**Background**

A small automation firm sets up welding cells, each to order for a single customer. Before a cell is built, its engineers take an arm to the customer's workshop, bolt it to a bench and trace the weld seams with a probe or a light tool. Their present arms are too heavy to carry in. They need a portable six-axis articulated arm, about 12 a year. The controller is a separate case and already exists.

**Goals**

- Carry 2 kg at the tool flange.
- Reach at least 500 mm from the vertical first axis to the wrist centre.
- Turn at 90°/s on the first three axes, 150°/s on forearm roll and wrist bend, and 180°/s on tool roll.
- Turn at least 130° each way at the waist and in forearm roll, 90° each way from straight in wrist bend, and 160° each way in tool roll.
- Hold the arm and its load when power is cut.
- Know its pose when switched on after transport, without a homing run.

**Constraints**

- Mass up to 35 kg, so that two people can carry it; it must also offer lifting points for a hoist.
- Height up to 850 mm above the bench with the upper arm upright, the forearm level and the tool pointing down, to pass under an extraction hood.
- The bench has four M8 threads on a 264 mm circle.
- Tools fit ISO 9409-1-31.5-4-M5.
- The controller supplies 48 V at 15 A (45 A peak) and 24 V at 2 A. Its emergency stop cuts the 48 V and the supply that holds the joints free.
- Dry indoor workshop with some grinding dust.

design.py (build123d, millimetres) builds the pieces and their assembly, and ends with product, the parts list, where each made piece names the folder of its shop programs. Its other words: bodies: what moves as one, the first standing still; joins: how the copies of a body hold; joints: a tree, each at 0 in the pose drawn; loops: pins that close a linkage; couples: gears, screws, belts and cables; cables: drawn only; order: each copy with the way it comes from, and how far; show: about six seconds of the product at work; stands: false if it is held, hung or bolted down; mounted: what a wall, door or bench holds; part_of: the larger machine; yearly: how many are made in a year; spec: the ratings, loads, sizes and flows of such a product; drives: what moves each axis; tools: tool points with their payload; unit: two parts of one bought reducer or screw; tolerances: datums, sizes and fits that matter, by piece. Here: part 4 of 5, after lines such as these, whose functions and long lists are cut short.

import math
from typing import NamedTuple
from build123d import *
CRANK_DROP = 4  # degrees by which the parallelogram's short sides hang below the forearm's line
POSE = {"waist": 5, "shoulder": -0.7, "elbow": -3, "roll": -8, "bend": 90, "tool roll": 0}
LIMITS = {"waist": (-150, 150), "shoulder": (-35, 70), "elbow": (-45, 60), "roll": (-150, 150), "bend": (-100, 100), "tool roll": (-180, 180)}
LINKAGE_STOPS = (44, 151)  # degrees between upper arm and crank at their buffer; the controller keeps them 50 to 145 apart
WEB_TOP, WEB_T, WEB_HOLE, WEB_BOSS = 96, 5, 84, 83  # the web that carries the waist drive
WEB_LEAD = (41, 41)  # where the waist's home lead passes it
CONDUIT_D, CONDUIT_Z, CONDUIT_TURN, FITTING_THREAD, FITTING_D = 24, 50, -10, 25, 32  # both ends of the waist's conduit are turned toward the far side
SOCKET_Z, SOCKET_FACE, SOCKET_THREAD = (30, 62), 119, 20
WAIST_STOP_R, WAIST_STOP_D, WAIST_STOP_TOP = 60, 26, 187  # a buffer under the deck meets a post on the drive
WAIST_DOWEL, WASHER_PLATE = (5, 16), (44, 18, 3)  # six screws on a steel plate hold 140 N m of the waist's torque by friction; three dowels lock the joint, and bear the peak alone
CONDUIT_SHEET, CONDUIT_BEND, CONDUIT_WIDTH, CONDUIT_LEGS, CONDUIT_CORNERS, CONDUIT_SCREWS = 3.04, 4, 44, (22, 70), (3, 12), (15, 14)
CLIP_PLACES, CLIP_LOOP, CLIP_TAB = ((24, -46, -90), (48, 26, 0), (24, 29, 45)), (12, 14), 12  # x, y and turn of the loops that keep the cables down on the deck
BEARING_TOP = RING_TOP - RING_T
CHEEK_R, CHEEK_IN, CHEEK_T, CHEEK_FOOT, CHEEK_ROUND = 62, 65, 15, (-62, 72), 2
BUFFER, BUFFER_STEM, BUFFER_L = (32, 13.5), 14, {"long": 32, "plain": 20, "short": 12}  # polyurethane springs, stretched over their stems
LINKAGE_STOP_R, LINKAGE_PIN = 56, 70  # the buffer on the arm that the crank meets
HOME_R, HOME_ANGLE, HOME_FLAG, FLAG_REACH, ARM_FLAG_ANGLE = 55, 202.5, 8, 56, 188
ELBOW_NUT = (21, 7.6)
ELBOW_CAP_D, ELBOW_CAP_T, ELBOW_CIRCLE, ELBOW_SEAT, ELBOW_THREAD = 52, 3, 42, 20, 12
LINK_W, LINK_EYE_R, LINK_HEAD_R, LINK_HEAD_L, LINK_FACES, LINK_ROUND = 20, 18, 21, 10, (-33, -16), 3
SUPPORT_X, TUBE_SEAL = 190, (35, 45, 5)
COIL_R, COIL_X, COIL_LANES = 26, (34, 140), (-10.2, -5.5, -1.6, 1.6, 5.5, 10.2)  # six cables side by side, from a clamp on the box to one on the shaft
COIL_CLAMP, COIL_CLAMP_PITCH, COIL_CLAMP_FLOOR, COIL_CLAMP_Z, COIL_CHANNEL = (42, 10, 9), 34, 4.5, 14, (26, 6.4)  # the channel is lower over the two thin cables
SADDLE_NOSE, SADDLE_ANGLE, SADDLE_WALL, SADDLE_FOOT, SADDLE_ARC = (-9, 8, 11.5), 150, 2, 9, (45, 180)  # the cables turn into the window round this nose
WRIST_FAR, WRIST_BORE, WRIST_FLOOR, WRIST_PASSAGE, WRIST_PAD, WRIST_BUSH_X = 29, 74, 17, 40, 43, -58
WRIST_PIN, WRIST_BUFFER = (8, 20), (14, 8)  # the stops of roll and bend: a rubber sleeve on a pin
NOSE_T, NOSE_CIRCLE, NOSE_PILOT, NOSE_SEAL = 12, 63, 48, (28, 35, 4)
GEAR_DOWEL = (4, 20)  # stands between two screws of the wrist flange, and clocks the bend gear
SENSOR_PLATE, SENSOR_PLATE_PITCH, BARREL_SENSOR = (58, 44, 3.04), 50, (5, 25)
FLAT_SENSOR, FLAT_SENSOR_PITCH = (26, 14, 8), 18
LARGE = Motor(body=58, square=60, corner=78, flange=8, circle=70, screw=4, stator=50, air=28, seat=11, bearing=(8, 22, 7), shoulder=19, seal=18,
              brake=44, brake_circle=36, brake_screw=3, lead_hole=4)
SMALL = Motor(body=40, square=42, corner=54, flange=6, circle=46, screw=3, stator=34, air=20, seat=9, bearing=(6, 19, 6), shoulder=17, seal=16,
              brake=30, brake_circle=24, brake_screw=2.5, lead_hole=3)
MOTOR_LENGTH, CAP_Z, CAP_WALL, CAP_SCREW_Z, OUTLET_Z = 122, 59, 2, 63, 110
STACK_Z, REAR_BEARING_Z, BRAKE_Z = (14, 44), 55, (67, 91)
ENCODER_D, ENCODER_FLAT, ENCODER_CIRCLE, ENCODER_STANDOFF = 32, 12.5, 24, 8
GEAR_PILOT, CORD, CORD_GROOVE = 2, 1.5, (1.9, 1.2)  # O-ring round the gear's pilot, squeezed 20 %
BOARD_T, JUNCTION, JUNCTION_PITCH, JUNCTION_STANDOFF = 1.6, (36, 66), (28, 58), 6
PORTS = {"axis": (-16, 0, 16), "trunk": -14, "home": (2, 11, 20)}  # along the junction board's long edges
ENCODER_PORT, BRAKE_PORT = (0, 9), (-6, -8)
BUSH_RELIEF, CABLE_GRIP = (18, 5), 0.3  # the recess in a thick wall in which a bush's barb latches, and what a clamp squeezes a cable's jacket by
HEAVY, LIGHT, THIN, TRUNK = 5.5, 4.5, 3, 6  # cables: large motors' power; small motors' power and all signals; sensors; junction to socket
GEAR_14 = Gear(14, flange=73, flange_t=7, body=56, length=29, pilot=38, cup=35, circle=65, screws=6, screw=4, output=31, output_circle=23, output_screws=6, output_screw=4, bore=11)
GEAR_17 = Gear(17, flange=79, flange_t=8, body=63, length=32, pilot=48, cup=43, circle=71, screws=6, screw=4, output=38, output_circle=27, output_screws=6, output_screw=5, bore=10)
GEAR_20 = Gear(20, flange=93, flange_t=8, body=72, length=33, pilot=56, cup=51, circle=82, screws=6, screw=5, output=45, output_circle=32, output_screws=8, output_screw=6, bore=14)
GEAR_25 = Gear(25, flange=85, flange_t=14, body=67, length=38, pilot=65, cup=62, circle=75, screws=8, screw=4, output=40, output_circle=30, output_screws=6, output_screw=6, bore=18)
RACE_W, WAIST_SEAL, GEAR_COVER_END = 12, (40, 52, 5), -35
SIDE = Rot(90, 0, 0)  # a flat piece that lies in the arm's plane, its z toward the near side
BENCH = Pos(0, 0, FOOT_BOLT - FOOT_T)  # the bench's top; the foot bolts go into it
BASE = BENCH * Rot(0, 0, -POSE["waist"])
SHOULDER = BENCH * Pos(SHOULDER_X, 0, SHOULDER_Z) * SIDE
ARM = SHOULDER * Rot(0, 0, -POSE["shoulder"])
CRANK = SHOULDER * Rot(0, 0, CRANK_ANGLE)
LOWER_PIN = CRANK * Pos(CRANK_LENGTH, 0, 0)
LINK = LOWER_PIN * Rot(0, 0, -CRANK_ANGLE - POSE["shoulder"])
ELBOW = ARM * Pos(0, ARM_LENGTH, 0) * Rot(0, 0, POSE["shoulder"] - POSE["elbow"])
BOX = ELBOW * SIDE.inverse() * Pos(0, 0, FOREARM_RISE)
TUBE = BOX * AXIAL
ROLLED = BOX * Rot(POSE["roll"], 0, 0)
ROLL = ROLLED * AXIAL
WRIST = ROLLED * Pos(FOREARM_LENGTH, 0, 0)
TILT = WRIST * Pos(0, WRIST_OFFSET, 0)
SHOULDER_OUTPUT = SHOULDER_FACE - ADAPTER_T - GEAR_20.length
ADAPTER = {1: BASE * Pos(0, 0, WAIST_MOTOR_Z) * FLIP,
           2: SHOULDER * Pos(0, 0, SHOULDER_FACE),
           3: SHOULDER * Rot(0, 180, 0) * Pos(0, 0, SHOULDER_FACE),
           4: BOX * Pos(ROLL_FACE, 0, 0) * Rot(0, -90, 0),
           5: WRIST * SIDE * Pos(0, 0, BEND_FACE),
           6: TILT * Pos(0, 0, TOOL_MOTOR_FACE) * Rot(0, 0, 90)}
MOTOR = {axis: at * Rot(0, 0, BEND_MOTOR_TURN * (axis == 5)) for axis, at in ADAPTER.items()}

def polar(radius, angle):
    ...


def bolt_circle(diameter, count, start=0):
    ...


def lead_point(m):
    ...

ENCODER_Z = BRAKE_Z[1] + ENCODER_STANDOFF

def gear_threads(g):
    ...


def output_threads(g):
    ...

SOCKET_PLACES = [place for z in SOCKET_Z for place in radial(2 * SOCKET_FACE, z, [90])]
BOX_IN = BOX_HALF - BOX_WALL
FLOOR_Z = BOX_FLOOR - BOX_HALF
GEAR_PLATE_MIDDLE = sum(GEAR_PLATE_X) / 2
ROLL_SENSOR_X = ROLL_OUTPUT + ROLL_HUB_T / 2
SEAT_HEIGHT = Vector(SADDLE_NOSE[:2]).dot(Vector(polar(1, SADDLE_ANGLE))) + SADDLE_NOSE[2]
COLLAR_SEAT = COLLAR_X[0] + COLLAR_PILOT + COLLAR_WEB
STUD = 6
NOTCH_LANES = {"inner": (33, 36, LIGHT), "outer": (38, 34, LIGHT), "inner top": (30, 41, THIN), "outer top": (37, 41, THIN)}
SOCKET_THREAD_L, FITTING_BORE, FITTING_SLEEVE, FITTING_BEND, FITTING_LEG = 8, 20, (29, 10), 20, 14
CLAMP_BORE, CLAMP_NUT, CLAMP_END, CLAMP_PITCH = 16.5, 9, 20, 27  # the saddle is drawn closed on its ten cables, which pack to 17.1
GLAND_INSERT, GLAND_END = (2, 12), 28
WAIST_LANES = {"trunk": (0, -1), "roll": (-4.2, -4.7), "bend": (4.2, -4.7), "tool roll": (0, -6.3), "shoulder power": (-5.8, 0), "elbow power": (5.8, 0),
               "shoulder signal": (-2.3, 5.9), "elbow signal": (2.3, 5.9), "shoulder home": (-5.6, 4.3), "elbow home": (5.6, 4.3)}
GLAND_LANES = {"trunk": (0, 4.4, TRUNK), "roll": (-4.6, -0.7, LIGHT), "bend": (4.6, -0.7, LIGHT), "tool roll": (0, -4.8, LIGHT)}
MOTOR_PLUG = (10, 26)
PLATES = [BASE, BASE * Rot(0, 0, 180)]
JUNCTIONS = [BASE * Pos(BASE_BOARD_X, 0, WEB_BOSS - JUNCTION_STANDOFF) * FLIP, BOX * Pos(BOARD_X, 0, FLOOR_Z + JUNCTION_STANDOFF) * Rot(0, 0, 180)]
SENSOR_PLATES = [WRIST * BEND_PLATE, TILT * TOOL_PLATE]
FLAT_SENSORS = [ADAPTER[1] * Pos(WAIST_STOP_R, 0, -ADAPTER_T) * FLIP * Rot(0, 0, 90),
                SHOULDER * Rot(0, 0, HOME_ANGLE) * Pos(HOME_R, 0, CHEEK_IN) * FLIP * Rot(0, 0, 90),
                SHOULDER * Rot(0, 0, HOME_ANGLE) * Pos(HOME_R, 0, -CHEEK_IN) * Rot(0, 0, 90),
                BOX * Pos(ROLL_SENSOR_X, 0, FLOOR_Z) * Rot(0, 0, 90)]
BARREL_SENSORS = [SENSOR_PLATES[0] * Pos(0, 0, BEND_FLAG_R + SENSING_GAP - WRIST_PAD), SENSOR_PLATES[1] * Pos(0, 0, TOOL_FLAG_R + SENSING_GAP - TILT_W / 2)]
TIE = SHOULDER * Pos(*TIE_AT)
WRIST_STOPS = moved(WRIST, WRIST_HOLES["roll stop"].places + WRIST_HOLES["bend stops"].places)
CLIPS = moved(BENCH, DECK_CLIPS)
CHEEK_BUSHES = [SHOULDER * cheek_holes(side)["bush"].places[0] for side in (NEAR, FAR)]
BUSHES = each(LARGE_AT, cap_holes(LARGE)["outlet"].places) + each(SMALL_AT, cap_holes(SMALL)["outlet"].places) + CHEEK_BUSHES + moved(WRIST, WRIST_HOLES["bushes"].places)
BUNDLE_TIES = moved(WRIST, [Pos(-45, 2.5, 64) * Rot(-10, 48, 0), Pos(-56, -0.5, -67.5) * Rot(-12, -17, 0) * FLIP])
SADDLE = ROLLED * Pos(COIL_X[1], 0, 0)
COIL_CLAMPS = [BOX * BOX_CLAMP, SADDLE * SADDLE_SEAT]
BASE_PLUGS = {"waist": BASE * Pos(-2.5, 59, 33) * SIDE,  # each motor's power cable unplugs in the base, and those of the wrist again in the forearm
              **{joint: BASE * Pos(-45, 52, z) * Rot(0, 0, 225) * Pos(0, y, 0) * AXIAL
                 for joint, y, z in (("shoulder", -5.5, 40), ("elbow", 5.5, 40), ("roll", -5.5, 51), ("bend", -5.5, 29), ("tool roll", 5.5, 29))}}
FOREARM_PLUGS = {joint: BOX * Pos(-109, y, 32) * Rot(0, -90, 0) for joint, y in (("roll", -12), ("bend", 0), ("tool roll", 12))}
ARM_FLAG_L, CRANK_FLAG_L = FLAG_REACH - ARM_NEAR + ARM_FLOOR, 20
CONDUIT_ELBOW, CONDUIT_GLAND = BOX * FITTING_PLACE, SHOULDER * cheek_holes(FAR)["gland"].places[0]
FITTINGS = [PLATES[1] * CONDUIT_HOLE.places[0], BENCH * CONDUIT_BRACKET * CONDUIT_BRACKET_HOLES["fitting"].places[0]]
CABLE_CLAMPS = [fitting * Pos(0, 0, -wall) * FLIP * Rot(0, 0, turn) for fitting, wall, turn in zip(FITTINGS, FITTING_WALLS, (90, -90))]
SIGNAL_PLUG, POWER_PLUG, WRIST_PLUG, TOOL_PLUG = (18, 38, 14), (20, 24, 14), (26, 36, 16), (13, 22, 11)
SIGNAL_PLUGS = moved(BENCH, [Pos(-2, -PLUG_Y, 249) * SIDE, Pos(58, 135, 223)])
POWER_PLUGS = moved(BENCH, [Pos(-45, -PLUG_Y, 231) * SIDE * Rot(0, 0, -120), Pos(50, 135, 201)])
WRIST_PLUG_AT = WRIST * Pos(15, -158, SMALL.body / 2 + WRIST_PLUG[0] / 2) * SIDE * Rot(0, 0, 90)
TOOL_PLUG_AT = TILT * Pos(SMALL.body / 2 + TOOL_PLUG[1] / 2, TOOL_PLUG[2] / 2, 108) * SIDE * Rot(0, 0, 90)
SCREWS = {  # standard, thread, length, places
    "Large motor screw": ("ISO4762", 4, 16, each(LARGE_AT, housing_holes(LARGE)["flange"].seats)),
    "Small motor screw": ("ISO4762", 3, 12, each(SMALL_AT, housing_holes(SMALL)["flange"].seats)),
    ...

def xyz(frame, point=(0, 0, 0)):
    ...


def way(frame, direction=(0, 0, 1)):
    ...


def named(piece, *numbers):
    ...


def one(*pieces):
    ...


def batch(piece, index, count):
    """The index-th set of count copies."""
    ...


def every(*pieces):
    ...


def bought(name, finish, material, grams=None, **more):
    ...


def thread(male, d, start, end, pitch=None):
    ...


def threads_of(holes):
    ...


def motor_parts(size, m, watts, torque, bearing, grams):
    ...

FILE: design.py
def gear_parts(joint, g, ratio, grams):
    kind = "component set" if g is GEAR_25 else "unit with crossed roller bearing"
    shares = ({"circular spline": 0.52, "flexspline": 0.22, "wave generator": 0.26} if g is GEAR_25 else
              {"circular spline": 0.34, "flexspline": 0.04, "wave generator": 0.13, "output bearing outer ring": 0.26, "output bearing inner ring": 0.23})
    parts = {f"{joint} {part}": bought(f"high-torque strain wave reducer size {g.size}, {ratio}:1, {kind}", "steel", "steel", round(grams * share)) for part, share in shares.items()}
    parts[f"{joint} flexspline" if g is GEAR_25 else f"{joint} output bearing inner ring"]["threads"] = threads_of(output_threads(g))
    if g is GEAR_14:
        parts[f"{joint} circular spline"]["threads"] = threads_of(gear_threads(g))
    return {**parts, f"{joint} O-ring": {"bought": f"ORING {g.pilot}x{CORD}", "finish": "black rubber", "material": "rubber NBR"}}


def rings(name, bearing, *grams):
    if not grams:
        return {f"{name} {ring} ring": {"bought": bearing} for ring in ("inner", "outer")}
    return {f"{name} {ring} ring": bought(bearing, "steel", "bearing steel 100Cr6", mass) for ring, mass in zip(("inner", "outer"), grams)}


def standoff(d, length):
    return bought(f"hexagon standoff M{d} x {length}, male and female", "brass", "brass", 1,
                  threads=[thread(True, d, [0, 0, 0], [0, 0, 1 - STUD]), thread(False, d, [0, 0, length], [0, 0, 1])])


RATIO = {1: 120, 2: 160, 3: 160, 4: 100, 5: 100, 6: 80}
BRIGHT_SCREWS = ("Plate screw", "Ring screw", "Cap screw", "Tube screw", "Lid screw", "Cover screw", "Holder screw", "Coil clamp screw")
SOCKET_THREADS = [thread(True, SOCKET_THREAD, [0, 0, 0], [0, 0, -SOCKET_THREAD_L], 1.5)]
BOUGHT = {**motor_parts("Large", LARGE, 150, 0.48, 608, (290, 100, 210, 10, 5)), **motor_parts("Small", SMALL, 60, 0.19, 626, (130, 45, 90, 5, 3)),
          **gear_parts("Waist", GEAR_25, RATIO[1], 420), **gear_parts("Shoulder", GEAR_20, RATIO[2], 980), **gear_parts("Roll", GEAR_17, RATIO[4], 680),
          **gear_parts("Bend", GEAR_14, RATIO[5], 520), **gear_parts("Tool", GEAR_14, RATIO[6], 520),
          **rings("Waist bearing", "sealed crossed roller bearing RB15013, 150 x 180 x 13", 330, 350), **rings("Nose bearing", "BEARING 6805"),
          **rings("Link bearing", "sealed double-row angular contact ball bearing 3001, 12 x 28 x 12", 10, 22), **rings("Pilot bearing", "sealed ball bearing 6810, 50 x 65 x 7", 20, 32),
          **rings("Elbow bearing", "sealed angular contact ball bearing 7202, 15 x 35 x 11", 15, 30), **rings("Support bearing", "sealed ball bearing 6807, 35 x 47 x 7", 11, 18),
          **{name: bought("radial shaft seal {} x {} x {}".format(*sizes), "black rubber", "rubber NBR", 6) for name, sizes in (("Waist seal", WAIST_SEAL), ("Tube seal", TUBE_SEAL), ("Nose seal", NOSE_SEAL))},
          "Encoder magnet": {"bought": "MAGNET 6x2.5"},  # magnetised across its diameter
          "Encoder standoff": standoff(2.5, ENCODER_STANDOFF), "Junction standoff": standoff(3, JUNCTION_STANDOFF),
          "Circlip": bought("circlip DIN 471 12 x 1", "blackened steel", "spring steel", 0.5, flexible=True),
          "Link cap": bought("push-in cover cap for a 28 mm bore", "#ecebe8 plastic", "PA6", 1),
          "Elbow nut": bought("self-locking slotted bearing nut GUK M12 x 1", "zinc steel", "steel", 10, threads=[thread(False, ELBOW_THREAD, [0, 0, 0], [0, 0, ELBOW_NUT[1]], 1)]),
          "Sensor nut": {"bought": "ISO4035 M5x0.5"}, "Coil clamp nut": {"bought": "ISO4032 M3"},
          "Waist dowel": bought("hardened dowel pin DIN 6325 {} x {}".format(*WAIST_DOWEL), "steel", "bearing steel 100Cr6", 2.5), "Bend gear dowel": {"bought": "ISO2338 {}x{}".format(*GEAR_DOWEL)},
          "Key": bought("parallel key DIN 6885 A 4 x 4 x 14", "steel", "steel", 1.6), "End washer": bought("thick washer DIN 7349 M6", "zinc steel", "steel", 4.6),
          "Tool dowel": {"bought": "ISO2338 5x10"}, "Cheek dowel": {"bought": "ISO2338 6x20"}, "Bracket dowel": {"bought": "ISO2338 5x16"}, "Flag pin": {"bought": "ISO2338 4x20"},
          "Gear plate dowel": {"bought": "ISO2338 5x12"}, "Wrist stop pin": {"bought": "ISO2338 {}x{}".format(*WRIST_PIN)},
          "Arm flag": {"bought": f"ISO2338 {HOME_FLAG}x{ARM_FLAG_L}"}, "Crank flag": {"bought": f"ISO2338 {HOME_FLAG}x{CRANK_FLAG_L}"},
          "Buffer pin": bought(f"hardened dowel pin DIN 6325 {BUFFER_STEM} x {LINKAGE_PIN}", "steel", "bearing steel 100Cr6", 84),
          **{name: bought("polyurethane spring {} x {} x {}, 90 Shore A".format(*BUFFER, BUFFER_L[kind]), "black rubber", "TPU", round(0.8 * BUFFER_L[kind]))
             for name, kind in (("Linkage buffer", "long"), ("Buffer", "plain"), ("Crank buffer", "short"))},
          "Wrist buffer": bought("polyurethane sleeve {} x {}, 90 Shore A".format(*WRIST_BUFFER), "black rubber", "TPU", 1),
          "Home sensor": bought("flat inductive proximity sensor 24 V, 4 mm range", "black plastic", "PBT-GF30", 8),
          "Wrist home sensor": bought("inductive proximity sensor M5 x 0.5, 24 V, 2.5 mm range", "stainless steel", "stainless steel", 4,
                                      threads=[thread(True, BARREL_SENSOR[0], [0, 0, BARREL_SENSOR[1]], [0, 0, 0], 0.5)]),
          "Cable bush": bought("barbed cable grommet with tie sleeve, for a 14 mm hole", "black rubber", "rubber CR", 1), "Cable tie": bought("cable tie 2.5 mm", "black plastic", "PA6", 0.2),
          "Bundle tie": bought("cable tie 2.5 mm, natural", "#e6dfc8 plastic", "PA6", 0.2), "Web bush": bought("cable grommet for a 6 mm hole, 13 mm wall", "black rubber", "rubber CR", 0.5),
          "Cable clip": bought(f"nylon P-clip {CLIP_LOOP[0]} mm, for an M3 screw", "black plastic", "PA6", 0.7),
          "Notch entry": bought("split membrane cable entry with strain relief, 15 x 15", "black rubber", "rubber EPDM", 2),
          "Motor plug": bought("keyed round inline plug and socket, 3 poles, 10 A", "black plastic", "PA6", 5),
          "Warning label": bought("printed polyurethane label 100 x 40, black on yellow: Warning, the arm can tip. One carrier or the hoist holds it until all four bench bolts are tight",
                                  "#f2c230 plastic", "TPU", 1),
          "Power socket": bought("circular panel connector 23 mm, 18 poles and earth, 10 A", "nickel", "brass", 60, threads=SOCKET_THREADS),
          "Signal socket": bought("circular panel connector 23 mm, 37 poles, 2 A", "nickel", "brass", 60, threads=SOCKET_THREADS),
          "Conduit fitting": bought("straight conduit fitting M25 x 1.5", "grey plastic", "PA6", 12, threads=[thread(True, FITTING_THREAD, [0, 0, 0], [0, 0, -10], 1.5)]),
          "Cable clamp": bought("saddle cable clamp 14 to 19 mm, rubber lined, with lock thread M25 x 1.5", "grey plastic", "PA6", 12,
                                threads=[thread(False, FITTING_THREAD, [0, 0, 0], [0, 0, CLAMP_NUT], 1.5)]),
          "Conduit gland": bought("straight conduit fitting M25 x 1.5 with strain relief gland, four-hole insert", "grey plastic", "PA6", 20,
                                  threads=[thread(True, FITTING_THREAD, [0, 0, 0], [0, 0, -CHEEK_T], 1.5)]),
          "Conduit elbow": bought("elbow conduit fitting M25 x 1.5 with strain relief gland, four-hole insert", "dark grey plastic", "PA6", 28,
                                  threads=[thread(True, FITTING_THREAD, [0, 0, 0], [0, 0, -STUD], 1.5)]),
          "Signal plug": bought("keyed inline plug and socket, 12 poles, 2 A", "#d9b347 plastic", "PA6", 12), "Power plug": bought("keyed inline plug and socket, 4 poles, 13 A", "#d3a58a plastic", "PA6", 10),
          "Wrist plug": bought("keyed inline plug and socket, 15 poles, 5 A", "#e9e2dc plastic", "PA6", 18), "Tool plug": bought("keyed inline plug and socket, 6 poles, 5 A", "#e09a45 plastic", "PA6", 5),
          **{name: {"bought": f"{standard} M{d}x{length}", "finish": "zinc steel" if name in BRIGHT_SCREWS else "blackened steel"} for name, (standard, d, length, _) in SCREWS.items()}}
BOUGHT["Foot bolt"] |= {"finish": "#b39a5c steel", "hosted": True}  # zinc, passivated yellow


class Drive(NamedTuple):
    """The copies that make up one axis's motor and gear."""
    axis: int
    joint: str
    gear: str
    adapter: str

    def motor(self, piece, count=1):
        return batch(f"{'Large' if self.axis < 4 else 'Small'} {piece}", (self.axis - 1) % 3, count)

    def common(self, piece, count=1):
        return batch(piece, self.axis - 1, count)

    def geared(self, *parts):
        return [f"{self.gear} {part}-{1 + (self.axis == 3)}" for part in parts if f"{self.gear} {part}" in BOUGHT]

    @property
    def fixed(self):
        return [self.adapter, *self.motor("motor housing"), *self.motor("motor cap"), *self.motor("stator"), *self.motor("brake"), *self.motor("shaft seal"),
                *self.motor("motor bearing outer ring", 2), *self.motor("motor screw", 4), *self.motor("brake screw", 3), *self.common("Encoder board"), *self.common("Encoder standoff", 2),
                *self.common("Encoder screw", 2), *self.common("Cap screw", 2), *self.common("Cable bush"), *self.common("Cable tie"),
                *self.geared("circular spline", "output bearing outer ring", "O-ring")]

    @property
    def rotor(self):
        return [*self.motor("rotor shaft"), *self.motor("rotor"), *self.motor("brake hub"), *self.motor("brake disc"), *self.motor("motor bearing inner ring", 2), *self.motor("wave screw"),
                *self.common("Encoder magnet"), *self.common("Magnet sleeve"), *self.geared("wave generator")]

    @property
    def output(self):
        return self.geared("flexspline", "output bearing inner ring")

    @property
    def joins(self):
        (shaft,), (housing,), inner, outer = self.motor("rotor shaft"), self.motor("motor housing"), self.motor("motor bearing inner ring", 2), self.motor("motor bearing outer ring", 2)
        return [[*self.motor("stator"), housing, "glue"], [*self.motor("rotor"), shaft, "glue"], [*self.motor("brake hub"), shaft, "glue"],
                [*self.common("Magnet sleeve"), shaft, "glue"], [*self.common("Encoder magnet"), *self.common("Magnet sleeve"), "glue"],
                [inner[0], shaft, "press"], [inner[1], shaft, "press"], [outer[0], self.adapter, "glue"], [outer[1], housing, "glue"], [*self.motor("shaft seal"), self.adapter, "press"],
                [*self.common("Cable bush"), *self.motor("motor cap"), "press"]]

    @property
    def steps(self):
        at, n, bearings = MOTOR[self.axis], self.axis, list(zip(self.motor("motor bearing inner ring", 2), self.motor("motor bearing outer ring", 2)))
        return [first(self.adapter), put(self.motor("shaft seal"), at, 25),
                *group(f"rotor {n}", [first(*self.motor("rotor shaft")), put(self.motor("rotor"), at, -80), put(bearings[0], at, -40), put(bearings[1], at, 50)], at, 40),
                *group(f"stator {n}", [first(*self.motor("motor housing")), put(self.motor("stator"), at, -60)], at, 110), *drive_in(self.motor("motor screw", 4)),
                put(self.motor("brake hub"), at, 35), put(self.motor("brake") + self.motor("brake disc"), at, 40), *drive_in(self.motor("brake screw", 3)),
                put(self.common("Magnet sleeve"), at, 15), put(self.common("Encoder magnet"), at, 10), put(self.common("Encoder standoff", 2), at, 15),
                put(self.common("Encoder board"), at, 15), *drive_in(self.common("Encoder screw", 2)),
                *group(f"cap {n}", [first(*self.motor("motor cap")), put(self.common("Cable bush"), BUSHES[n - 1], 15)], at, 55), *drive_in(self.common("Cap screw", 2)),
                put(self.geared("O-ring"), at, -20), put(self.geared("circular spline", "output bearing outer ring", "wave generator") + self.output, at, -25), *drive_in(self.motor("wave screw"), 35)]


def first(*names):
    return {"put": list(names)}


def put(names, frame, travel, direction=(0, 0, 1)):
    """The copies come in along a direction of the frame; a negative travel turns it round."""
    return {"put": list(names), "from": way(frame, [math.copysign(1, travel) * v for v in direction]), "travel": abs(travel)}


def group(name, its_steps, frame, travel, direction=(0, 0, 1)):
    return [{"group": name, "steps": its_steps}, put([f"@{name}"], frame, travel, direction)]


def drive_in(names, depth=0):
    """One step for each direction from which these screws come."""
    by_way = {}
    for name in names:
        piece, number = name.rsplit("-", 1)
        by_way.setdefault(tuple(way(SCREWS[piece][3][int(number) - 1])), []).append(name)
    return [{"put": some, "from": list(direction), "travel": SCREWS[piece][2] + 10 + depth} for direction, some in by_way.items()]


D1, D2, D3, D4, D5, D6 = DRIVES = (Drive(1, "waist", "Waist", "Waist adapter-1"), Drive(2, "shoulder", "Shoulder", "Shoulder flange-1"), Drive(3, "elbow", "Shoulder", "Shoulder flange-2"),
                                   Drive(4, "roll", "Roll", "Roll adapter-1"), Drive(5, "bend", "Bend", "Wrist flange-1"), Drive(6, "tool roll", "Tool", "Tool adapter-1"))
both = lambda name, *numbers: named(f"{name} inner ring", *numbers) + named(f"{name} outer ring", *numbers)
home = lambda n: [f"Home sensor-{n}", *batch("Sensor screw", n - 1, 2)]
wrist_home = lambda n: [f"Sensor plate-{n}", f"Wrist home sensor-{n}", *batch("Sensor nut", n - 1, 2), *batch("Sensor plate screw", n - 1, 2)]
BASE_PLUG_NAMES, FOREARM_PLUG_NAMES = batch("Motor plug", 0, len(BASE_PLUGS)), named("Motor plug", 7, 8, 9)
CLIP_NAMES = batch("Cable clip", 0, len(CLIPS))
bushes = lambda *numbers: named("Cable bush", *numbers) + named("Cable tie", *numbers)
junction = lambda n: [f"Junction board-{n}", *batch("Junction standoff", n - 1, 4), *batch("Junction screw", n - 1, 4)]

BODIES = {
    "base": [*one("Base", "Warning label", "Front plate", "Rear plate", "Waist ring", "Pedestal", "Gear cover", "Waist seal", "Waist bearing outer ring", "Power socket", "Signal socket", "Conduit fitting", "Cable clamp"),
             *D1.fixed, *home(1), *junction(1), *one("Waist stop", "Stop screw", "Web bush"), *BASE_PLUG_NAMES, *every("Foot bolt", "Plate screw", "Pedestal screw", "Gear cover screw", "Ring screw")],
    "turret": [*one("Turning drum", "Waist hub", "Deck", "Near cheek", "Far cheek", "Waist bearing inner ring", "Buffer post", "Tie bar", "Crank buffer", "Washer plate", "Conduit bracket", "Conduit gland"), *D1.output, *D2.fixed, *D3.fixed,
               *home(2), *home(3), *named("Buffer", 1, 2), "Stop screw-2", *bushes(7, 8), *named("Signal plug", 1, 2), *named("Power plug", 1, 2),
               "Conduit fitting-2", "Cable clamp-2", *CLIP_NAMES, *batch("Cheek dowel", 0, 4), *batch("Waist dowel", 0, 3),
               *every("Drum screw", "Deck screw", "Waist output screw", "Cheek screw", "Shoulder flange screw", "Shoulder gear screw", "Tie screw", "Clip screw", "Conduit bracket screw")],
    "upper arm": [*one("Upper arm", "Arm flag", "Buffer pin", "Linkage buffer", "Pilot bearing outer ring"), *D2.output, *named("Elbow bearing outer ring", 1, 2), *every("Arm screw")],
    "crank": [*one("Crank", "Crank hub", "Crank flag", "Link pin", "Circlip", "Link bearing inner ring", "Pilot bearing inner ring"), *D3.output, *every("Crank screw")],
    "rear link": [*one("Rear link", "Link cap"), *named("Link bearing outer ring", 1, 2)],

    "forearm": [*one("Forearm box", "Gear plate", "Elbow bracket", "Elbow shaft", "Elbow sleeve", "Elbow spacer", "Elbow nut", "Lid", "Tail cover", "Forearm tube", "Tube seal", "Conduit elbow"),
                "Support bearing outer ring-1", "Link pin-2", "Link bearing inner ring-2", *named("Elbow bearing inner ring", 1, 2), *named("Bracket dowel", 1, 2), *named("Gear plate dowel", 1, 2),
                *D4.fixed, *home(4), *junction(2), *named("Notch entry", 1, 2), *FOREARM_PLUG_NAMES, *one("Coil clamp", "Coil liner"), *named("Coil clamp nut", 1, 2),
                *every("Elbow screw", "Bracket screw", "Gear plate screw", "Roll gear screw", "Tube screw", "Lid screw", "Cover screw", "Coil clamp screw")],
    "wrist": [*one("Wrist housing", "Roll hub", "Roll shaft", "Support bearing inner ring", "Wrist plug", "Cable saddle", "Bend gear dowel"), "Support bearing outer ring-2", "Coil clamp-2", *named("Bundle tie", 1, 2),
              *D4.output, *D5.fixed, *wrist_home(1), *bushes(9, 10),
              *batch("Wrist stop pin", 0, 3), *batch("Wrist buffer", 0, 3), *every("Roll hub screw", "Roll shaft screw", "Roll flag", "Saddle screw", "Collar screw", "Wrist flange screw", "Bend gear screw")],
    "tilt body": [*one("Tilt body", "Nose ring", "Nose seal", "Nose bearing outer ring", "Tool plug"), "Support bearing inner ring-2", *D5.output, *D6.fixed, *wrist_home(2),
                  *every("Neck screw", "Bend flag", "Tool gear screw", "Nose screw")],
    "tool": [*one("Tool flange", "Spindle", "Key", "End washer", "Tool holder", "Tool dowel", "Probe", "Nose bearing inner ring", "Flag pin"), *D6.output,
             *every("Spindle screw", "End screw", "Holder screw", "Probe set screw")],
    **{f"{drive.joint} rotor": drive.rotor for drive in DRIVES}}

PRESSED = {"Base-1": one("Pedestal", "Waist bearing outer ring", "Web bush"), "Pedestal-1": ["Waist adapter-1"], "Gear cover-1": ["Waist seal-1"],
           "Waist hub-1": ["Waist bearing inner ring-1"], "Buffer post-1": ["Buffer-1"],
           "Deck-1": batch("Cheek dowel", 0, 4), "Near cheek-1": ["Tie bar-1", "Cable bush-7"], "Far cheek-1": ["Cable bush-8"],
           "Tie bar-1": ["Buffer-2", "Crank buffer-1"],
           "Upper arm-1": [*one("Arm flag", "Buffer pin"), *named("Elbow bearing outer ring", 1, 2)], "Buffer pin-1": ["Linkage buffer-1"],
           "Crank-1": one("Crank flag", "Link pin"), "Crank hub-1": ["Pilot bearing inner ring-1"], "Rear link-1": ["Link cap-1", *named("Link bearing outer ring", 1, 2)],
           "Elbow bracket-1": ["Link pin-2", *named("Bracket dowel", 1, 2)], "Forearm box-1": named("Gear plate dowel", 1, 2), "Forearm tube-1": ["Tube seal-1"],
           "Roll shaft-1": ["Support bearing inner ring-1"], "Wrist housing-1": [*named("Cable bush", 9, 10), *batch("Wrist stop pin", 0, 3)],
           **{f"Wrist stop pin-{n}": named("Wrist buffer", n) for n in (1, 2, 3)}, "Wrist flange-1": ["Bend gear dowel-1"], "Tilt body-1": ["Support bearing inner ring-2"],
           "Nose ring-1": ["Nose seal-1"], "Spindle-1": one("Flag pin", "Key"), "Tool flange-1": ["Nose bearing inner ring-1"], "Tool holder-1": ["Tool dowel-1"]}
JOINS = [*[join for drive in DRIVES for join in drive.joins], *[[name, holder, "press"] for holder, names in PRESSED.items() for name in names],
         ["Warning label-1", "Base-1", "glue"], ["Circlip-1", "Link pin-1", "snap"], ["Pilot bearing outer ring-1", "Upper arm-1", "glue"], ["Bend flag-1", "Tilt body-1", "glue"],
         ["Elbow sleeve-1", "Elbow bracket-1", "glue"], ["Elbow sleeve-1", "Elbow shaft-1", "glue"], *[[*bushes(n), "clamp"] for n in range(1, len(BUSHES) + 1)]]

AXES = {"waist": ("base", "turret", BENCH * Pos(0, 0, BEARING_TOP), 1), "shoulder": ("turret", "upper arm", SHOULDER * Pos(0, 0, SHOULDER_OUTPUT), -1),
        "elbow": ("turret", "crank", SHOULDER * Pos(0, 0, -SHOULDER_OUTPUT), -1), "roll": ("forearm", "wrist", TUBE, 1), "bend": ("wrist", "tilt body", WRIST * SIDE, -1), "tool roll": ("tilt body", "tool", TILT, 1)}


def hinge(name, on, moves, frame, sense=1, **more):
    return {"name": name, "type": "hinge", "on": on, "moves": moves, "at": xyz(frame), "axis": way(frame, (0, 0, sense)), **more}


# The linkage lets shoulder and elbow run through their whole ranges when the other stands so that mid-range lies midway between its stops
SQUARE = sum(LINKAGE_STOPS) / 2 - 90 - CRANK_DROP
AFTER = {"waist": {}, "shoulder": {"after": {"elbow": sum(LIMITS["shoulder"]) / 2 - SQUARE - POSE["elbow"]}}, "elbow": {"after": {"shoulder": sum(LIMITS["elbow"]) / 2 + SQUARE - POSE["shoulder"]}}}
JOINTS = [*[hinge(name, *AXES[name], range=[round(limit - POSE[name], 1) for limit in LIMITS[name]], **after) for name, after in AFTER.items()],
          hinge("forearm pivot", "upper arm", "forearm", ELBOW, -1), hinge("link pivot", "crank", "rear link", LOWER_PIN * Pos(0, 0, sum(LINK_FACES) / 2), -1),
          *[hinge(name, *AXES[name], range=[limit - POSE[name] for limit in LIMITS[name]]) for name in ("roll", "bend", "tool roll")],
          *[hinge(f"{d.joint} rotor", AXES[d.joint][0], f"{d.joint} rotor", *AXES[d.joint][2:]) | {"at": xyz(MOTOR[d.axis])} for d in DRIVES]]

# Rated and peak torque at the joint: the motor's through the gear at 70 %, or the gear's own limit if that is less. Speed in degrees a second.
# Shoulder and elbow hold about 20 and 23 N m with the full payload; each brake holds three times its joint's rated torque or more.
# At 145 degrees the elbow's peak puts 2.4 kN through the rear link, whose bearings are rated 3.9 kN standing, and about 35 N m of tilt on each gear's bearing, which allows 91.
RATINGS = {"waist": (40, 115, 90), "shoulder": (52, 120, 90), "elbow": (52, 120, 90), "roll": (13, 38, 150), "bend": (10, 36, 150), "tool roll": (10, 30, 180)}


def cheek_steps(drive, name):
    n, at = drive.axis - 2, ADAPTER[drive.axis]
    return [first(name), put(named("Cable bush", 7 + n), at, 15), put(home(n + 2)[:1], at, -15), *drive_in(home(n + 2)[1:]),
            *group(f"drive {drive.axis}", [*drive.steps, *drive_in(batch("Shoulder gear screw", n, 6))], at, 60), *drive_in(batch("Shoulder flange screw", n, 8))]


def junction_steps(n, board_from):
    return [put(batch("Junction standoff", n - 1, 4), JUNCTIONS[n - 1], 90), put([f"Junction board-{n}"], JUNCTIONS[n - 1], 90, board_from), *drive_in(batch("Junction screw", n - 1, 4), 70)]


def wrist_home_steps(n):
    at, (plate, sensor, inner_nut, outer_nut, *its_screws) = SENSOR_PLATES[n - 1], wrist_home(n)
    return [*group(f"wrist home {n}", [first(sensor), put([inner_nut], at, -20), put([plate], at, 20), put([outer_nut], at, 20)], at, 25), *drive_in(its_screws)]


def fitting_steps(n, plate):
    return [first(plate), put(named("Conduit fitting", n), FITTINGS[n - 1], 20), put(named("Cable clamp", n), CABLE_CLAMPS[n - 1], 15)]


BASE_STEPS = [first("Base-1"), put(["Web bush-1"], BENCH, 30), *junction_steps(1, (0, 0, 1)), put(one("Power socket", "Signal socket"), BASE * SOCKET_PLACES[0], 20),
              put(["Warning label-1"], BASE, 20, (0, -1, 0))]
# Drum and deck are each turned on the waist bearing against a dial, and set true within 0.02 before their screws are tightened
WAIST_STEPS = [put(["Pedestal-1"], BENCH, 40), *group("waist bearing", [first("Waist hub-1"), put(both("Waist bearing"), BENCH, 25)], BENCH, 60), put(["Waist ring-1"], BENCH, 50),
               *drive_in(every("Ring screw")), put(["Turning drum-1"], BENCH, 40), *drive_in(every("Drum screw"), 60),
               *group("drive 1", [*D1.steps, *group("gear cover", [first("Gear cover-1"), put(["Waist seal-1"], BENCH, 15)], BENCH, 30), *drive_in(every("Gear cover screw")),
                                  put(one("Waist stop") + home(1)[:1], BENCH, 45), *drive_in(["Stop screw-1", *home(1)[1:]])], BENCH, 195), *drive_in(every("Pedestal screw"))]
ARM_STEPS = [first("Upper arm-1"), put(["Arm flag-1"], ARM, 20), put(both("Elbow bearing", 1), ARM, 20), put(both("Elbow bearing", 2), ARM, -20), put(["Buffer pin-1"], ARM, -45),
             put(["Linkage buffer-1"], ARM, -40)]
NEAR_STEPS = [*cheek_steps(D2, "Near cheek-1"), *group("tie", [first("Tie bar-1"), put(["Buffer-2"], TIE, 75), put(["Crank buffer-1"], TIE, -50)], TIE, -20),
              *group("upper arm", ARM_STEPS, ARM, -130), *drive_in(every("Arm screw"), 40)]
FAR_STEPS = [*cheek_steps(D3, "Far cheek-1"), put(["Conduit gland-1"], CONDUIT_GLAND, 25), *group("crank", [first("Crank-1"), put(one("Crank flag", "Link pin"), CRANK, -35)], CRANK, 30),
             *group("crank hub", [first("Crank hub-1"), put(both("Pilot bearing"), CRANK, 15)], CRANK, 15), *drive_in(every("Crank screw"), 20)]
SIDES_STEPS = [{"group": "near side", "steps": NEAR_STEPS}, first("@near side"), *group("far side", FAR_STEPS, SHOULDER, -80), *drive_in(every("Tie screw"))]
SHOULDER_STEPS = [first("Deck-1"), *group("post", [first("Buffer post-1"), put(["Buffer-1"], BENCH, -30)], BENCH, -15), *drive_in(["Stop screw-2"]),
                  put(batch("Cheek dowel", 0, 4) + CLIP_NAMES, BENCH, 20), *drive_in(every("Clip screw")),
                  *group("sides", SIDES_STEPS, BENCH, 30), *drive_in(every("Cheek screw"))]
DECK_STEPS = [*drive_in(every("Deck screw")), put(batch("Waist dowel", 0, 3), BENCH, 20), put(["Washer plate-1"], BENCH, 30), *drive_in(every("Waist output screw")),
              *group("conduit bracket", fitting_steps(2, "Conduit bracket-1"), BENCH, 30), *drive_in(every("Conduit bracket screw"))]
ROLL_STEPS = [*D4.steps, *group("roll hub", [first("Roll hub-1"), *drive_in(every("Roll flag"))], ROLL, 15), *drive_in(every("Roll hub screw")),
              put(["Roll shaft-1"], ROLL, 15), *drive_in(every("Roll shaft screw"), 190), put(both("Support bearing", 1), ROLL, 35)]
FOREARM_STEPS = [first("Forearm box-1"), put(named("Gear plate dowel", 1, 2), BOX, -20), put(["Gear plate-1"], BOX, 95), *drive_in(every("Gear plate screw")),
                 put(home(4)[:1], BOX, 95), *drive_in(home(4)[1:], 80),
                 *group("bracket", [first("Elbow bracket-1"), put(named("Bracket dowel", 1, 2), BOX, 20), put(["Link pin-2"], ELBOW, -35)], BOX, -20), *drive_in(every("Bracket screw"), 30),
                 *group("drive 4", ROLL_STEPS, TUBE, -340), *drive_in(every("Roll gear screw")), *junction_steps(2, (1, 0, 0)), put(["Conduit elbow-1"], CONDUIT_ELBOW, 15),
                 *group("box clamp", [first("Coil clamp-1"), put(named("Coil clamp nut", 1, 2), COIL_CLAMPS[0], 10)], BOX, 45), *drive_in(every("Coil clamp screw")),
                 put(["Cable saddle-1"], SADDLE, 25), put(["Coil clamp-2"], COIL_CLAMPS[1], 15), *drive_in(every("Saddle screw")), put(["Coil liner-1"], TUBE, 160),
                 *group("tube", [first("Forearm tube-1"), put(["Tube seal-1"], TUBE, 15)], TUBE, 150), *drive_in(every("Tube screw"))]
ELBOW_STEPS = [put(["Elbow shaft-1"], ELBOW, 110), *drive_in(every("Elbow screw")), put(["Elbow spacer-1"], ELBOW, -25), put(["Elbow sleeve-1"], ELBOW, -50), put(["Elbow nut-1"], ELBOW, -15),
               {"group": "rear link", "steps": [first("Rear link-1"), put(both("Link bearing", 1), LINK, 20), put(both("Link bearing", 2), LINK, -20)]},
               {"put": ["@rear link"], "path": [way(LINK, (0, 0, 20)), way(LINK, (-60, -40, 0))]}, put(["Circlip-1"], LINK, 10), put(["Link cap-1"], LINK, 10)]
SPINDLE_STEPS = [first("Spindle-1"), put(one("Key", "Flag pin"), TILT, 20, (0, 1, 0))]
HOUSING_STEPS = [first("Wrist housing-1"), *[put([f"{piece}-{n}"], at, 20) for n, at in enumerate(WRIST_STOPS, 1) for piece in ("Wrist stop pin", "Wrist buffer")],
                 put(["Cable bush-9"], WRIST, 25), put(["Cable bush-10"], WRIST, -25)]
NOSE_STEPS = [first("Tool flange-1"), *group("nose ring", [first("Nose ring-1"), put(["Nose seal-1"], TILT, -15)], TILT, 45), put(both("Nose bearing"), TILT, 35)]
WRIST_STEPS = [*group("wrist housing", HOUSING_STEPS, ROLL, 15), *drive_in(every("Collar screw"), 120),
               *group("drive 5", [*D5.steps, put(["Bend gear dowel-1"], ADAPTER[5], 25), *drive_in(every("Bend gear screw"))], ADAPTER[5], 45), *drive_in(every("Wrist flange screw")),
               *group("tilt body", [first("Tilt body-1"), put(both("Support bearing", 2), TILT * SIDE, 55)], TILT * SIDE, -65), *drive_in(every("Neck screw"), 40),
               *drive_in(every("Bend flag"), 10), *wrist_home_steps(1),
               *group("drive 6", [*D6.steps, *group("spindle", SPINDLE_STEPS, TILT, -15), *drive_in(every("Spindle screw"))], TILT, 105), *drive_in(every("Tool gear screw")),
               *group("nose", NOSE_STEPS, TILT, -30), put(["End washer-1"], TILT, -35), *drive_in(every("End screw"), 20), *drive_in(every("Nose screw")), *wrist_home_steps(2),
               *group("holder", [first("Tool holder-1"), put(["Tool dowel-1"], TILT, 15)], TILT, -15), *drive_in(every("Holder screw")), put(["Probe-1"], TILT, -20), *drive_in(every("Probe set screw"))]
# The inline plugs hang on their cables. The harness is laid as the joints are built; its plugs and ties are listed last
CLOSING_STEPS = [*[put([name], at, 30) for name, at in zip(named("Power plug", 1, 2) + named("Signal plug", 1, 2) + one("Wrist plug", "Tool plug"), POWER_PLUGS + SIGNAL_PLUGS + [WRIST_PLUG_AT, TOOL_PLUG_AT])],
                 put(BASE_PLUG_NAMES, BASE, 150, (-1, 0, 0)), put(FOREARM_PLUG_NAMES + named("Notch entry", 1, 2), BOX, 30), {"put": batch("Cable tie", 0, len(BUSHES)) + named("Bundle tie", 1, 2), "in_place": "tied"},
                 put(["Tail cover-1"], TUBE, -140), *drive_in(every("Cover screw")), put(["Lid-1"], BOX, 20), *drive_in(every("Lid screw")),
                 put(["Front plate-1"], PLATES[0], 60, (1, 0, 0)), *drive_in(batch("Plate screw", 0, 10)),
                 *group("rear plate", fitting_steps(1, "Rear plate-1"), PLATES[1], 60, (1, 0, 0)), *drive_in(batch("Plate screw", 1, 10)),
                 *[{"put": [name], "path": [[0, 0, 40], [*polar(300, 90 * k + 45), 0]]} for k, name in enumerate(every("Foot bolt"))]]
ORDER = [{"group": "base", "steps": BASE_STEPS}, first("@base"), *WAIST_STEPS, *group("shoulder", SHOULDER_STEPS, BENCH, 50), *DECK_STEPS,
         *group("forearm", FOREARM_STEPS, BOX, 70), *ELBOW_STEPS, *WRIST_STEPS, *CLOSING_STEPS]


def cable(d, finish, *legs):
    """Each leg is a body, a frame and corners in that frame; every corner is rounded as widely as its neighbours allow."""
    corners = [(body, Vector(xyz(frame, corner))) for body, frame, *run in legs for corner in run]
    runs = [b - a for (_, a), (_, b) in zip(corners, corners[1:])]
    turns = [0, *(math.tan(math.radians(a.get_angle(b)) / 2) for a, b in zip(runs, runs[1:])), 0]
    radii = [run.length / (a + b or 1) for run, a, b in zip(runs, turns, turns[1:])]
    points = [(*corners[0], runs[0].normalized())]
    for k, (body, at) in enumerate(corners[1:-1]):
        reach = turns[k + 1] * min(radii[k:k + 2])
        points += [(body, at + run.normalized() * side * reach, run.normalized()) for run, side in zip(runs[k:], (-1, 1))]
    points.append((*corners[-1], runs[-1].normalized()))
    points = [point for point, after in zip(points, points[1:]) if (after[1] - point[1]).length > 0.3] + points[-1:]
    return {"d": d, "finish": finish, "through": [[body, [round(v, 2) for v in at], [round(v, 4) for v in heading]] for body, at, heading in points]}


BLACK, CONDUIT_GREY = "black rubber", "#b9bbc0 plastic"
POWER_LANE, SIGNAL_LANE, PORT_Z = -2.5, 2.8, BOARD_T + 2.2
carrier = lambda drive: AXES[drive.joint][0]
motor_of = lambda drive: LARGE if drive.axis < 4 else SMALL


def to_stator(drive, out=17):
    rim = motor_of(drive).body / 2
    return carrier(drive), MOTOR[drive.axis], (POWER_LANE, -rim - out - 2, OUTLET_Z), (POWER_LANE, -rim - 2, OUTLET_Z)


def to_encoder(drive, out=17):
    (x, y), rim = ENCODER_PORT, motor_of(drive).body / 2
    return carrier(drive), MOTOR[drive.axis], (SIGNAL_LANE, -rim - out - 2, OUTLET_Z), (SIGNAL_LANE, -rim - 2, OUTLET_Z), (SIGNAL_LANE, y - 8, OUTLET_Z), (x, y, ENCODER_Z + PORT_Z)


def motor_leads(drive):
    """Under the cap: the three phases to the winding, and the brake's pair from the encoder board."""
    m, at, (x, y) = motor_of(drive), MOTOR[drive.axis], BRAKE_PORT
    lead, core, top = lead_point(m)[1], 0.4 * m.lead_hole, ENCODER_Z + PORT_Z
    phases = [cable(round(core, 1), BLACK, (carrier(drive), at, (POWER_LANE + dx, -m.body / 2 - 2.5, OUTLET_Z - dy), (dx, lead + dy, OUTLET_Z - dy), (dx, lead + dy, STACK_Z[1] + 6)))
              for dx, dy in bolt_circle(1.2 * core, 3, 90)]
    return phases + [cable(1, "red plastic", (carrier(drive), at, (x + dx, y, top), (x + dx, -ENCODER_FLAT - 1, top), (x + dx, -ENCODER_FLAT - 1, BRAKE_Z[1]))) for dx in (-0.5, 0.5)]


def port(board, edge, y, out=15):
    """Away from a junction board: edge -1 has the axes' sockets, edge 1 those of trunk and home sensors."""
    x = edge * (JUNCTION[0] / 2 - 2)
    return ("base", "forearm")[board], JUNCTIONS[board], (x, y, PORT_Z), (x + edge * out, y, PORT_Z)


def plugged(plugs, joint, end, out=8):
    """Into a motor plug at end -1, or out of it at end 1."""
    z = end * MOTOR_PLUG[1] / 2
    return "base" if plugs is BASE_PLUGS else "forearm", plugs[joint], *[(0, 0, z), (0, 0, z + end * out)][::end]


def from_socket(which, x, z, out=22):
    y = SOCKET_FACE - SOCKET_THREAD_L
    return "base", BASE, (x, y, SOCKET_Z[which] + z), (x, y - out, SOCKET_Z[which] + z)


def on_turret(*corners):
    return "turret", BENCH, *corners


def through_clip(n, side, up, way=1):
    return "turret", CLIPS[n], *[(side - CLIP_TAB, y, CLIP_LOOP[1] / 2 + up) for y in (-8, 8)][::way]


def through_cheek(n, lane, out):
    return "turret", CHEEK_BUSHES[n], (lane, 0, -12), (lane, 0, 1), (lane, 0, out)


ELBOW_MOUTH, ELBOW_AXIS = FITTING_BEND + FITTING_LEG, FITTING_BEND + GLAND_INSERT[1]
WAIST_LOOP = [("base", FITTINGS[0], (0, 0, 71)), ("base", BENCH, (-175, 233, 155)), on_turret((-39, 213, 210), (-72, 76, 221)), ("turret", FITTINGS[1], (0, 0, 75))]
ARM_LOOP = [("turret", CONDUIT_GLAND, (0, 0, 128)), on_turret((57, 248, 392)), ("forearm", BENCH, (37, 99, 452)), ("forearm", CONDUIT_ELBOW, (0, ELBOW_MOUTH + 50, ELBOW_AXIS))]


def to_deck(lane, out):
    """Through the base's clamp, the waist's conduit and the clamp on the deck, and straight on for a way."""
    (side, up), grip, mouth = WAIST_LANES[lane], CLAMP_END - 2, -FITTING_SLEEVE[1] - CONDUIT_SHEET
    return [("base", CABLE_CLAMPS[0], *[(-side, up, z) for z in (CLAMP_END + 10, grip, mouth)]), *WAIST_LOOP,
            ("turret", CABLE_CLAMPS[1], *[(side, up, z) for z in (mouth, grip, CLAMP_END + out)])]


def to_forearm(lane, inside):
    """Through the far cheek's gland, the arm's conduit and the elbow's gland, to a corner inside the box."""
    side, out, _ = GLAND_LANES[lane]
    return [("turret", CONDUIT_GLAND, *[(side, -out, z) for z in (-CHEEK_T - 7, 6 - CHEEK_T, GLAND_END)]), *ARM_LOOP,
            ("forearm", CONDUIT_ELBOW, *[(side, y, ELBOW_AXIS + out) for y in (ELBOW_MOUTH, FITTING_BEND, -out)], (side, -out, GLAND_INSERT[0]), (side, -out, -inside))]


def power_feed(joint, d, x, z):
    return cable(d, BLACK, from_socket(0, x, z, 17), plugged(BASE_PLUGS, joint, -1, 10))


# By lane of the coil: side and hole of the notch, corners from there to the box's clamp, corners inside the shaft, and the angle of its place in the shaft's nose
COIL_WAYS = ((1, "outer", [(19, 36, 33)], [(131, 8, -44), (162, -10, 2)], 90), (1, "inner", [(25, 34, 38)], [(136, 7, -16), (191, -4, -5)], 270),
             (1, "inner top", [(31, 33, 44)], [(139, 5, -19), (172, -8, -2)], 150), (-1, "inner top", [(21, -22, 41), (28, 0, 40)], [(142, 5, -10), (189, -8, -4)], 210),
             (-1, "inner", [(21, -27, 40), (32, -3, 42)], [(146, 7, -14), (196, 5, -1)], 330), (-1, "outer", [(15, -22, 28), (36, -7, 38)], [(151, 6, -11), (187, -2, 1)], 30))
COIL_STEP, COIL_CORNERS = 60, 15


def roll_coil(lane, bush):
    """Through a notch of the bulkhead and the box's clamp, two turns and two thirds round the roll shaft, through the shaft's clamp, over the saddle, and out by a bush of the wrist.
    Over the roll's range the coil closes to R23 and opens to R32, between a shaft of R19 and a liner of R35."""
    side, notch, entry, inside, angle = COIL_WAYS[lane]
    (y, z, d), (start, end), bore, half = NOTCH_LANES[notch], (x + COIL_LANES[lane] for x in COIL_X), polar(5.5, angle), math.radians(COIL_STEP / 2)
    lift = (d - CABLE_GRIP) / 2
    wall, nose = BOX_IN - lift, SADDLE_NOSE[2] + lift
    radii = {1: COIL_R + 4, COIL_CORNERS: SEAT_HEIGHT + lift}
    coil = [(start + (end - start) * k / COIL_CORNERS, *polar(radii.get(k, COIL_R) / math.cos(half), -COIL_STEP * k)) for k in range(1, COIL_CORNERS + 1)]
    over = [(end, SADDLE_NOSE[0] + nose * share, SADDLE_NOSE[1] + nose) for share in (-math.tan(half), 1)]
    return [("forearm", BOX, *[(x, side * y, z) for x in (GEAR_PLATE_MIDDLE - 8, -4)], *entry, *[(start, wall, COIL_CLAMP_Z + up) for up in (6 if side > 0 else 24, 3, -26)], *coil[:7]),
            ("wrist", ROLLED, *coil[7:], *over, *inside), ("wrist", WRIST, (COLLAR_SEAT, *bore), (WRIST_BUSH_X + bush[0], bush[1], bore[1]))]


def round_flange(k):
    """The bundle that hangs under the collar and climbs round the wrist flange; k counts its cables outward."""
    s = 4.7 * k
    return "wrist", WRIST, *[(WRIST_BUSH_X + LOWER_BUSH[k][0], LOWER_BUSH[k][1], z) for z in (-20, -62)], (-42 - s, -8, -100), (-46 - s, -56, -100), (-53 - s, -65, -48), (-51 - s, -67, -6 + s / 2), (-28 - s / 2, -72, 19 + s)


def over_wrist(k):
    """The bundle that arches over the wrist and loops back to the tool motor."""
    s = 4.7 * k
    return [("wrist", WRIST, *[(WRIST_BUSH_X + UPPER_BUSH[k][0], UPPER_BUSH[k][1], z) for z in (20, 53 - UPPER_BUSH[k][0] / 2)]), ("wrist", BUNDLE_TIES[0], (*UPPER_BUSH[k], 0)),
            ("wrist", WRIST, (-24, 12 - s, 80), (30, 16 - s, 70), (112, 30 - s, 64)), ("tilt body", TILT, (132, 4 - s, 92), (88, 7 - s, 104))]


LOWER_BUSH = UPPER_BUSH = ((2.4, 1.3), (-2.4, 1.3), (0, -3))

# Electrics. The controller stands in a case of its own; its leads end at the two sockets on the far side of the base.
#   48 V, 15 A (45 A peak), fused in the controller: six servo amplifiers, through the power socket (10 A a pole), one three-core cable to each stator.
#     Axes 1 to 3: 150 W, 3.3 A, 10 A peak, 1 mm2. Axes 4 to 6: 60 W, 1.4 A, 4 A peak, 0.5 mm2. The socket's shell earths the base.
#   24 V, 2 A, fused in the controller: through the signal socket and one trunk to each junction board (base: axes 1 to 3, forearm: axes 4 to 6).
#     It feeds six home sensors (10 mA, each on its own lead and controller input) and six brakes (7 W and 3 W, each on its own controller output,
#     by way of the axis's signal cable and its encoder board, which carries a diode and a 33 V suppressor in series across the coil). The coil so empties against 37 V
#     in a fifth of the time that a bare diode takes, and the brake closes in 10 to 20 ms; the controller's brake outputs bear 80 V.
#   5 V, 0.5 A, regulator on each junction board: three encoder boards. Each reads its angle sensor on the board, and answers the controller over its own
#     screened RS-485 pair, which the junction board passes on to the trunk.
#   3 V, CR2032 on each junction board, 20 uA: with the 5 V off, each encoder board goes on counting its motor's turns by two magnetic latches, so that all six
#     axes know where they are at power-up. The home sensors only check that count; after a flat cell, each axis is jogged to its flag by hand.
#   The controller's emergency stop opens the 48 V contactor and the brakes' 24 V, so that all six brakes close; without supply, the amplifiers short
#     their motors' windings, which damps the arm until they have. There is no fan.
#   The plugs that mate with the boards' sockets are not drawn
CABLES = [
    *[lead for drive in DRIVES for lead in motor_leads(drive)],
    # Base and waist
    cable(TRUNK, BLACK, from_socket(1, 5, 0, 20), ("base", BASE, (60, 78, 56), (100, 40, 62)), ("base", JUNCTIONS[0], (38, PORTS["trunk"], PORT_Z), (16, PORTS["trunk"], PORT_Z))),
    cable(HEAVY, BLACK, from_socket(0, -2.5, -6, 13), plugged(BASE_PLUGS, "waist", -1)),
    cable(HEAVY, BLACK, plugged(BASE_PLUGS, "waist", 1), to_stator(D1, 5)),
    cable(LIGHT, BLACK, port(0, -1, PORTS["axis"][2]), ("base", BASE, (38, 10, 40), (30, 50, 33)), to_encoder(D1, 20)),
    cable(THIN, BLACK, port(0, 1, PORTS["home"][0], 12), ("base", BASE, (92, 20, 58), (*WEB_LEAD, 56), (*WEB_LEAD, WEB_BOSS - 2), (*WEB_LEAD, 162), (WAIST_STOP_R, 30, 162), (WAIST_STOP_R, FLAT_SENSOR[0] / 2, 162))),
    # Shoulder, on the near cheek
    power_feed("shoulder", HEAVY, -2.5, 6),
    cable(HEAVY, BLACK, plugged(BASE_PLUGS, "shoulder", 1), ("base", BASE, (-74, 36, 46)), *to_deck("shoulder power", 29), on_turret((53, -40, 233), (46, -45, 220)), through_clip(0, 2.5, -1.5, -1),
          on_turret((-3, -55, 209)), through_cheek(0, POWER_LANE, 22), ("turret", POWER_PLUGS[0], (-5, POWER_PLUG[1] / 2, 9))),
    cable(HEAVY, BLACK, ("turret", POWER_PLUGS[0], (POWER_PLUG[0] / 2, -3, 9)), on_turret((-48, -116, 204), (0, -136, 182), (48, -160, 200), (98, -200, 252)), to_stator(D2)),
    cable(LIGHT, BLACK, port(0, -1, PORTS["axis"][1]), ("base", BASE, (18, 36, 66), (-41, 24, 61), (-51, 22, 60)), *to_deck("shoulder signal", 45), on_turret((55, -34, 233), (46, -38, 223)),
          through_clip(0, -2.7, -1.5, -1), on_turret((4, -48, 214)), through_cheek(0, SIGNAL_LANE, 21), ("turret", SIGNAL_PLUGS[0], (-3, -SIGNAL_PLUG[1] / 2, 8))),
    cable(LIGHT, BLACK, ("turret", SIGNAL_PLUGS[0], (4, -SIGNAL_PLUG[1] / 2, 9)), on_turret((6, -112, 212), (40, -140, 192), (90, -178, 198), (108, -202, 240)), to_encoder(D2)),
    cable(THIN, BLACK, port(0, 1, PORTS["home"][1], 16), ("base", BASE, (96, 20, 52), (-6, 32, 59), (-34, 34, 60)), *to_deck("shoulder home", 15), on_turret((57, -41, 252)),
          ("turret", FLAT_SENSORS[1], (-33, 0, 4), (-FLAT_SENSOR[0] / 2, 0, 4))),
    # Elbow, on the far cheek
    power_feed("elbow", HEAVY, -7, 0),
    cable(HEAVY, BLACK, plugged(BASE_PLUGS, "elbow", 1), ("base", BASE, (-70, 16, 45)), *to_deck("elbow power", 20), on_turret((53, 3, 238), (49, 5, 223)), through_clip(1, -2.5, -1.5),
          on_turret((44, 50, 218)), through_cheek(1, POWER_LANE, 14), ("turret", POWER_PLUGS[1], (0, -23, 7), (0, -POWER_PLUG[1] / 2, 7))),
    cable(HEAVY, BLACK, ("turret", POWER_PLUGS[1], (0, POWER_PLUG[1] / 2, 7), (0, 32, 7)), on_turret((104, 202, 212)), to_stator(D3, 30)),
    cable(LIGHT, BLACK, port(0, -1, PORTS["axis"][0]), ("base", BASE, (2, 38, 73), (-44, 21, 65), (-58, 16, 62)), *to_deck("elbow signal", 30), on_turret((60, -9, 240), (56, 0, 222)),
          through_clip(1, 2.7, -1.5), on_turret((50, 48, 212)), through_cheek(1, SIGNAL_LANE, 13), ("turret", SIGNAL_PLUGS[1], (0, -27, 7), (0, -SIGNAL_PLUG[1] / 2, 7))),
    cable(LIGHT, BLACK, ("turret", SIGNAL_PLUGS[1], (0, SIGNAL_PLUG[1] / 2, 7), (0, 36, 7)), on_turret((98, 200, 232)), to_encoder(D3, 30)),
    cable(THIN, BLACK, port(0, 1, PORTS["home"][2], 20), ("base", BASE, (100, 20, 46), (-6, 34, 53), (-56, 12, 54)), *to_deck("elbow home", 33), on_turret((58, -1, 234), (54, 6, 224)),
          through_clip(1, 0.5, 2.6), on_turret((51, 62, 219)), ("turret", FLAT_SENSORS[2], (33, 0, 4), (FLAT_SENSOR[0] / 2, 0, 4))),
    # The conduit, in two lengths: 600 mm rise free from the base to the middle of the deck, where the waist's ends of range ask 540, and 475 mm go on from the far cheek to the forearm.
    # The cables are gripped at both ends of each, and none enters the drum. They are laid up with a twist, so that a bend neither feeds nor pulls them, and are drawn on the conduit's middle
    cable(CONDUIT_D, CONDUIT_GREY, ("base", FITTINGS[0], (0, 0, FITTING_SLEEVE[1])), *WAIST_LOOP, ("turret", FITTINGS[1], (0, 0, FITTING_SLEEVE[1]))),
    cable(CONDUIT_D, CONDUIT_GREY, ("turret", CONDUIT_GLAND, (0, 0, GLAND_END)), *ARM_LOOP, ("forearm", CONDUIT_ELBOW, (0, ELBOW_MOUTH, ELBOW_AXIS))),
    cable(TRUNK, BLACK, from_socket(1, -4, 0, 47), ("base", BASE, (-59, 24, 52)), *to_deck("trunk", 26), on_turret((53, -4, 240), (45, 0, 217)), through_clip(2, 0, 2.9), on_turret((7, 43, 221)),
          *to_forearm("trunk", 28), ("forearm", BOX, (-148, 28, 26), (-148, 22, -29)), ("forearm", JUNCTIONS[1], (26, PORTS["trunk"], PORT_Z), (16, PORTS["trunk"], PORT_Z))),
    # Roll
    power_feed("roll", LIGHT, 3, 3),
    cable(LIGHT, BLACK, plugged(BASE_PLUGS, "roll", 1), ("base", BASE, (-73, 28, 46)), *to_deck("roll", 29), on_turret((51, -17, 221), (33, 11, 211)), through_clip(2, -3.6, -1), on_turret((6, 40, 215)),
          *to_forearm("roll", 3), ("forearm", BOX, (-68, 7, 20)), plugged(FOREARM_PLUGS, "roll", -1)),
    cable(LIGHT, BLACK, plugged(FOREARM_PLUGS, "roll", 1, 16), ("forearm", BOX, (-157, -38, 30)), to_stator(D4, 16)),
    cable(LIGHT, BLACK, port(1, -1, PORTS["axis"][2], 17), ("forearm", BOX, (-60, -36, SIGNAL_LANE)), to_encoder(D4)),
    cable(THIN, BLACK, port(1, 1, PORTS["home"][0], 14), ("forearm", BOX, (-126, -30, -22), (-120, -30, 20), (-70, -37, 41), (-10, -37, 41), (4, -37, 41), (ROLL_SENSOR_X, -38, 0), (ROLL_SENSOR_X, -28, FLOOR_Z + 4)),
          ("forearm", FLAT_SENSORS[3], (-FLAT_SENSOR[0] / 2, 0, 4))),
    # Bend
    power_feed("bend", LIGHT, 7, 0),
    cable(LIGHT, BLACK, plugged(BASE_PLUGS, "bend", 1), ("base", BASE, (-71, 22, 40)), *to_deck("bend", 12), on_turret((59, -9, 223), (45, 11, 209)), through_clip(2, 3.6, -1), on_turret((13, 44, 215)),
          *to_forearm("bend", 3), ("forearm", BOX, (-58, 13, 27)), plugged(FOREARM_PLUGS, "bend", -1)),
    cable(LIGHT, BLACK, plugged(FOREARM_PLUGS, "bend", 1, 18), ("forearm", BOX, (-140, -33, 37)), *roll_coil(4, LOWER_BUSH[0]), round_flange(0),
          ("wrist", WRIST, (6, -78, 27), (23, -104, 20)), ("wrist", WRIST_PLUG_AT, (-8, -8, -20), (-8, -8, 0))),
    cable(LIGHT, BLACK, port(1, -1, PORTS["axis"][0], 17), ("forearm", BOX, (-60, 33, 30), (-32, 33, 35)), *roll_coil(1, LOWER_BUSH[1]), round_flange(1),
          ("wrist", WRIST, (8, -76, 32), (27, -104, 22)), ("wrist", WRIST_PLUG_AT, (-8, -13, -20), (-8, -13, 0))),
    cable(LIGHT, BLACK, ("wrist", WRIST_PLUG_AT, (-9, -WRIST_PLUG[1] / 2, 5)), ("wrist", WRIST, (68, -163, 18), (68, -166, -18)), to_stator(D5, 12)),
    cable(LIGHT, BLACK, ("wrist", WRIST_PLUG_AT, (-9, -WRIST_PLUG[1] / 2, 11)), ("wrist", WRIST, (66, -169, 16), (66, -170, -15)), to_encoder(D5, 14)),
    cable(THIN, BLACK, port(1, 1, PORTS["home"][1], 18), ("forearm", BOX, (-130, -34, -22), (-124, -34, 22), (-70, -30, 41)), *roll_coil(3, LOWER_BUSH[2]), round_flange(2),
          ("wrist", WRIST, (12, -66, 38), (66, -62, 12), (66, 0, 0)), ("wrist", BARREL_SENSORS[0], (0, 0, BARREL_SENSOR[1]))),
    # Tool roll
    power_feed("tool roll", LIGHT, 3, -4),
    cable(LIGHT, BLACK, plugged(BASE_PLUGS, "tool roll", 1), ("base", BASE, (-71, 23, 32)), *to_deck("tool roll", 12), on_turret((56, -14, 224), (36, 14, 208)), through_clip(2, 0, -3.7),
          on_turret((10, 42, 211)), *to_forearm("tool roll", 4), ("forearm", BOX, (-62, 19, 28)), plugged(FOREARM_PLUGS, "tool roll", -1)),

    cable(LIGHT, BLACK, plugged(FOREARM_PLUGS, "tool roll", 1, 26), ("forearm", BOX, (-148, -38, 34)), *roll_coil(5, UPPER_BUSH[0]), *over_wrist(0),
          ("tilt body", TOOL_PLUG_AT, (2.5, -24, 5), (2.5, -TOOL_PLUG[1] / 2, 5))),
    cable(LIGHT, BLACK, ("tilt body", TOOL_PLUG_AT, (TOOL_PLUG[0] / 2, -6, 5), (22, -6, 5)), to_stator(D6, 16)),
    cable(LIGHT, BLACK, port(1, -1, PORTS["axis"][1], 17), ("forearm", BOX, (-68, 33, 0), (-50, 37, 25)), *roll_coil(0, UPPER_BUSH[1]), *over_wrist(1),
          ("tilt body", TILT, (42, 2.8, 130)), to_encoder(D6)),
    cable(THIN, BLACK, port(1, 1, PORTS["home"][2], 22), ("forearm", BOX, (-136, -32, -18), (-136, -30, 41), (-108, -8, 41), (-70, 30, 41)), *roll_coil(2, UPPER_BUSH[2]), *over_wrist(2),
          ("tilt body", TOOL_PLUG_AT, (-2.5, -24, 5), (-2.5, -TOOL_PLUG[1] / 2, 5))),
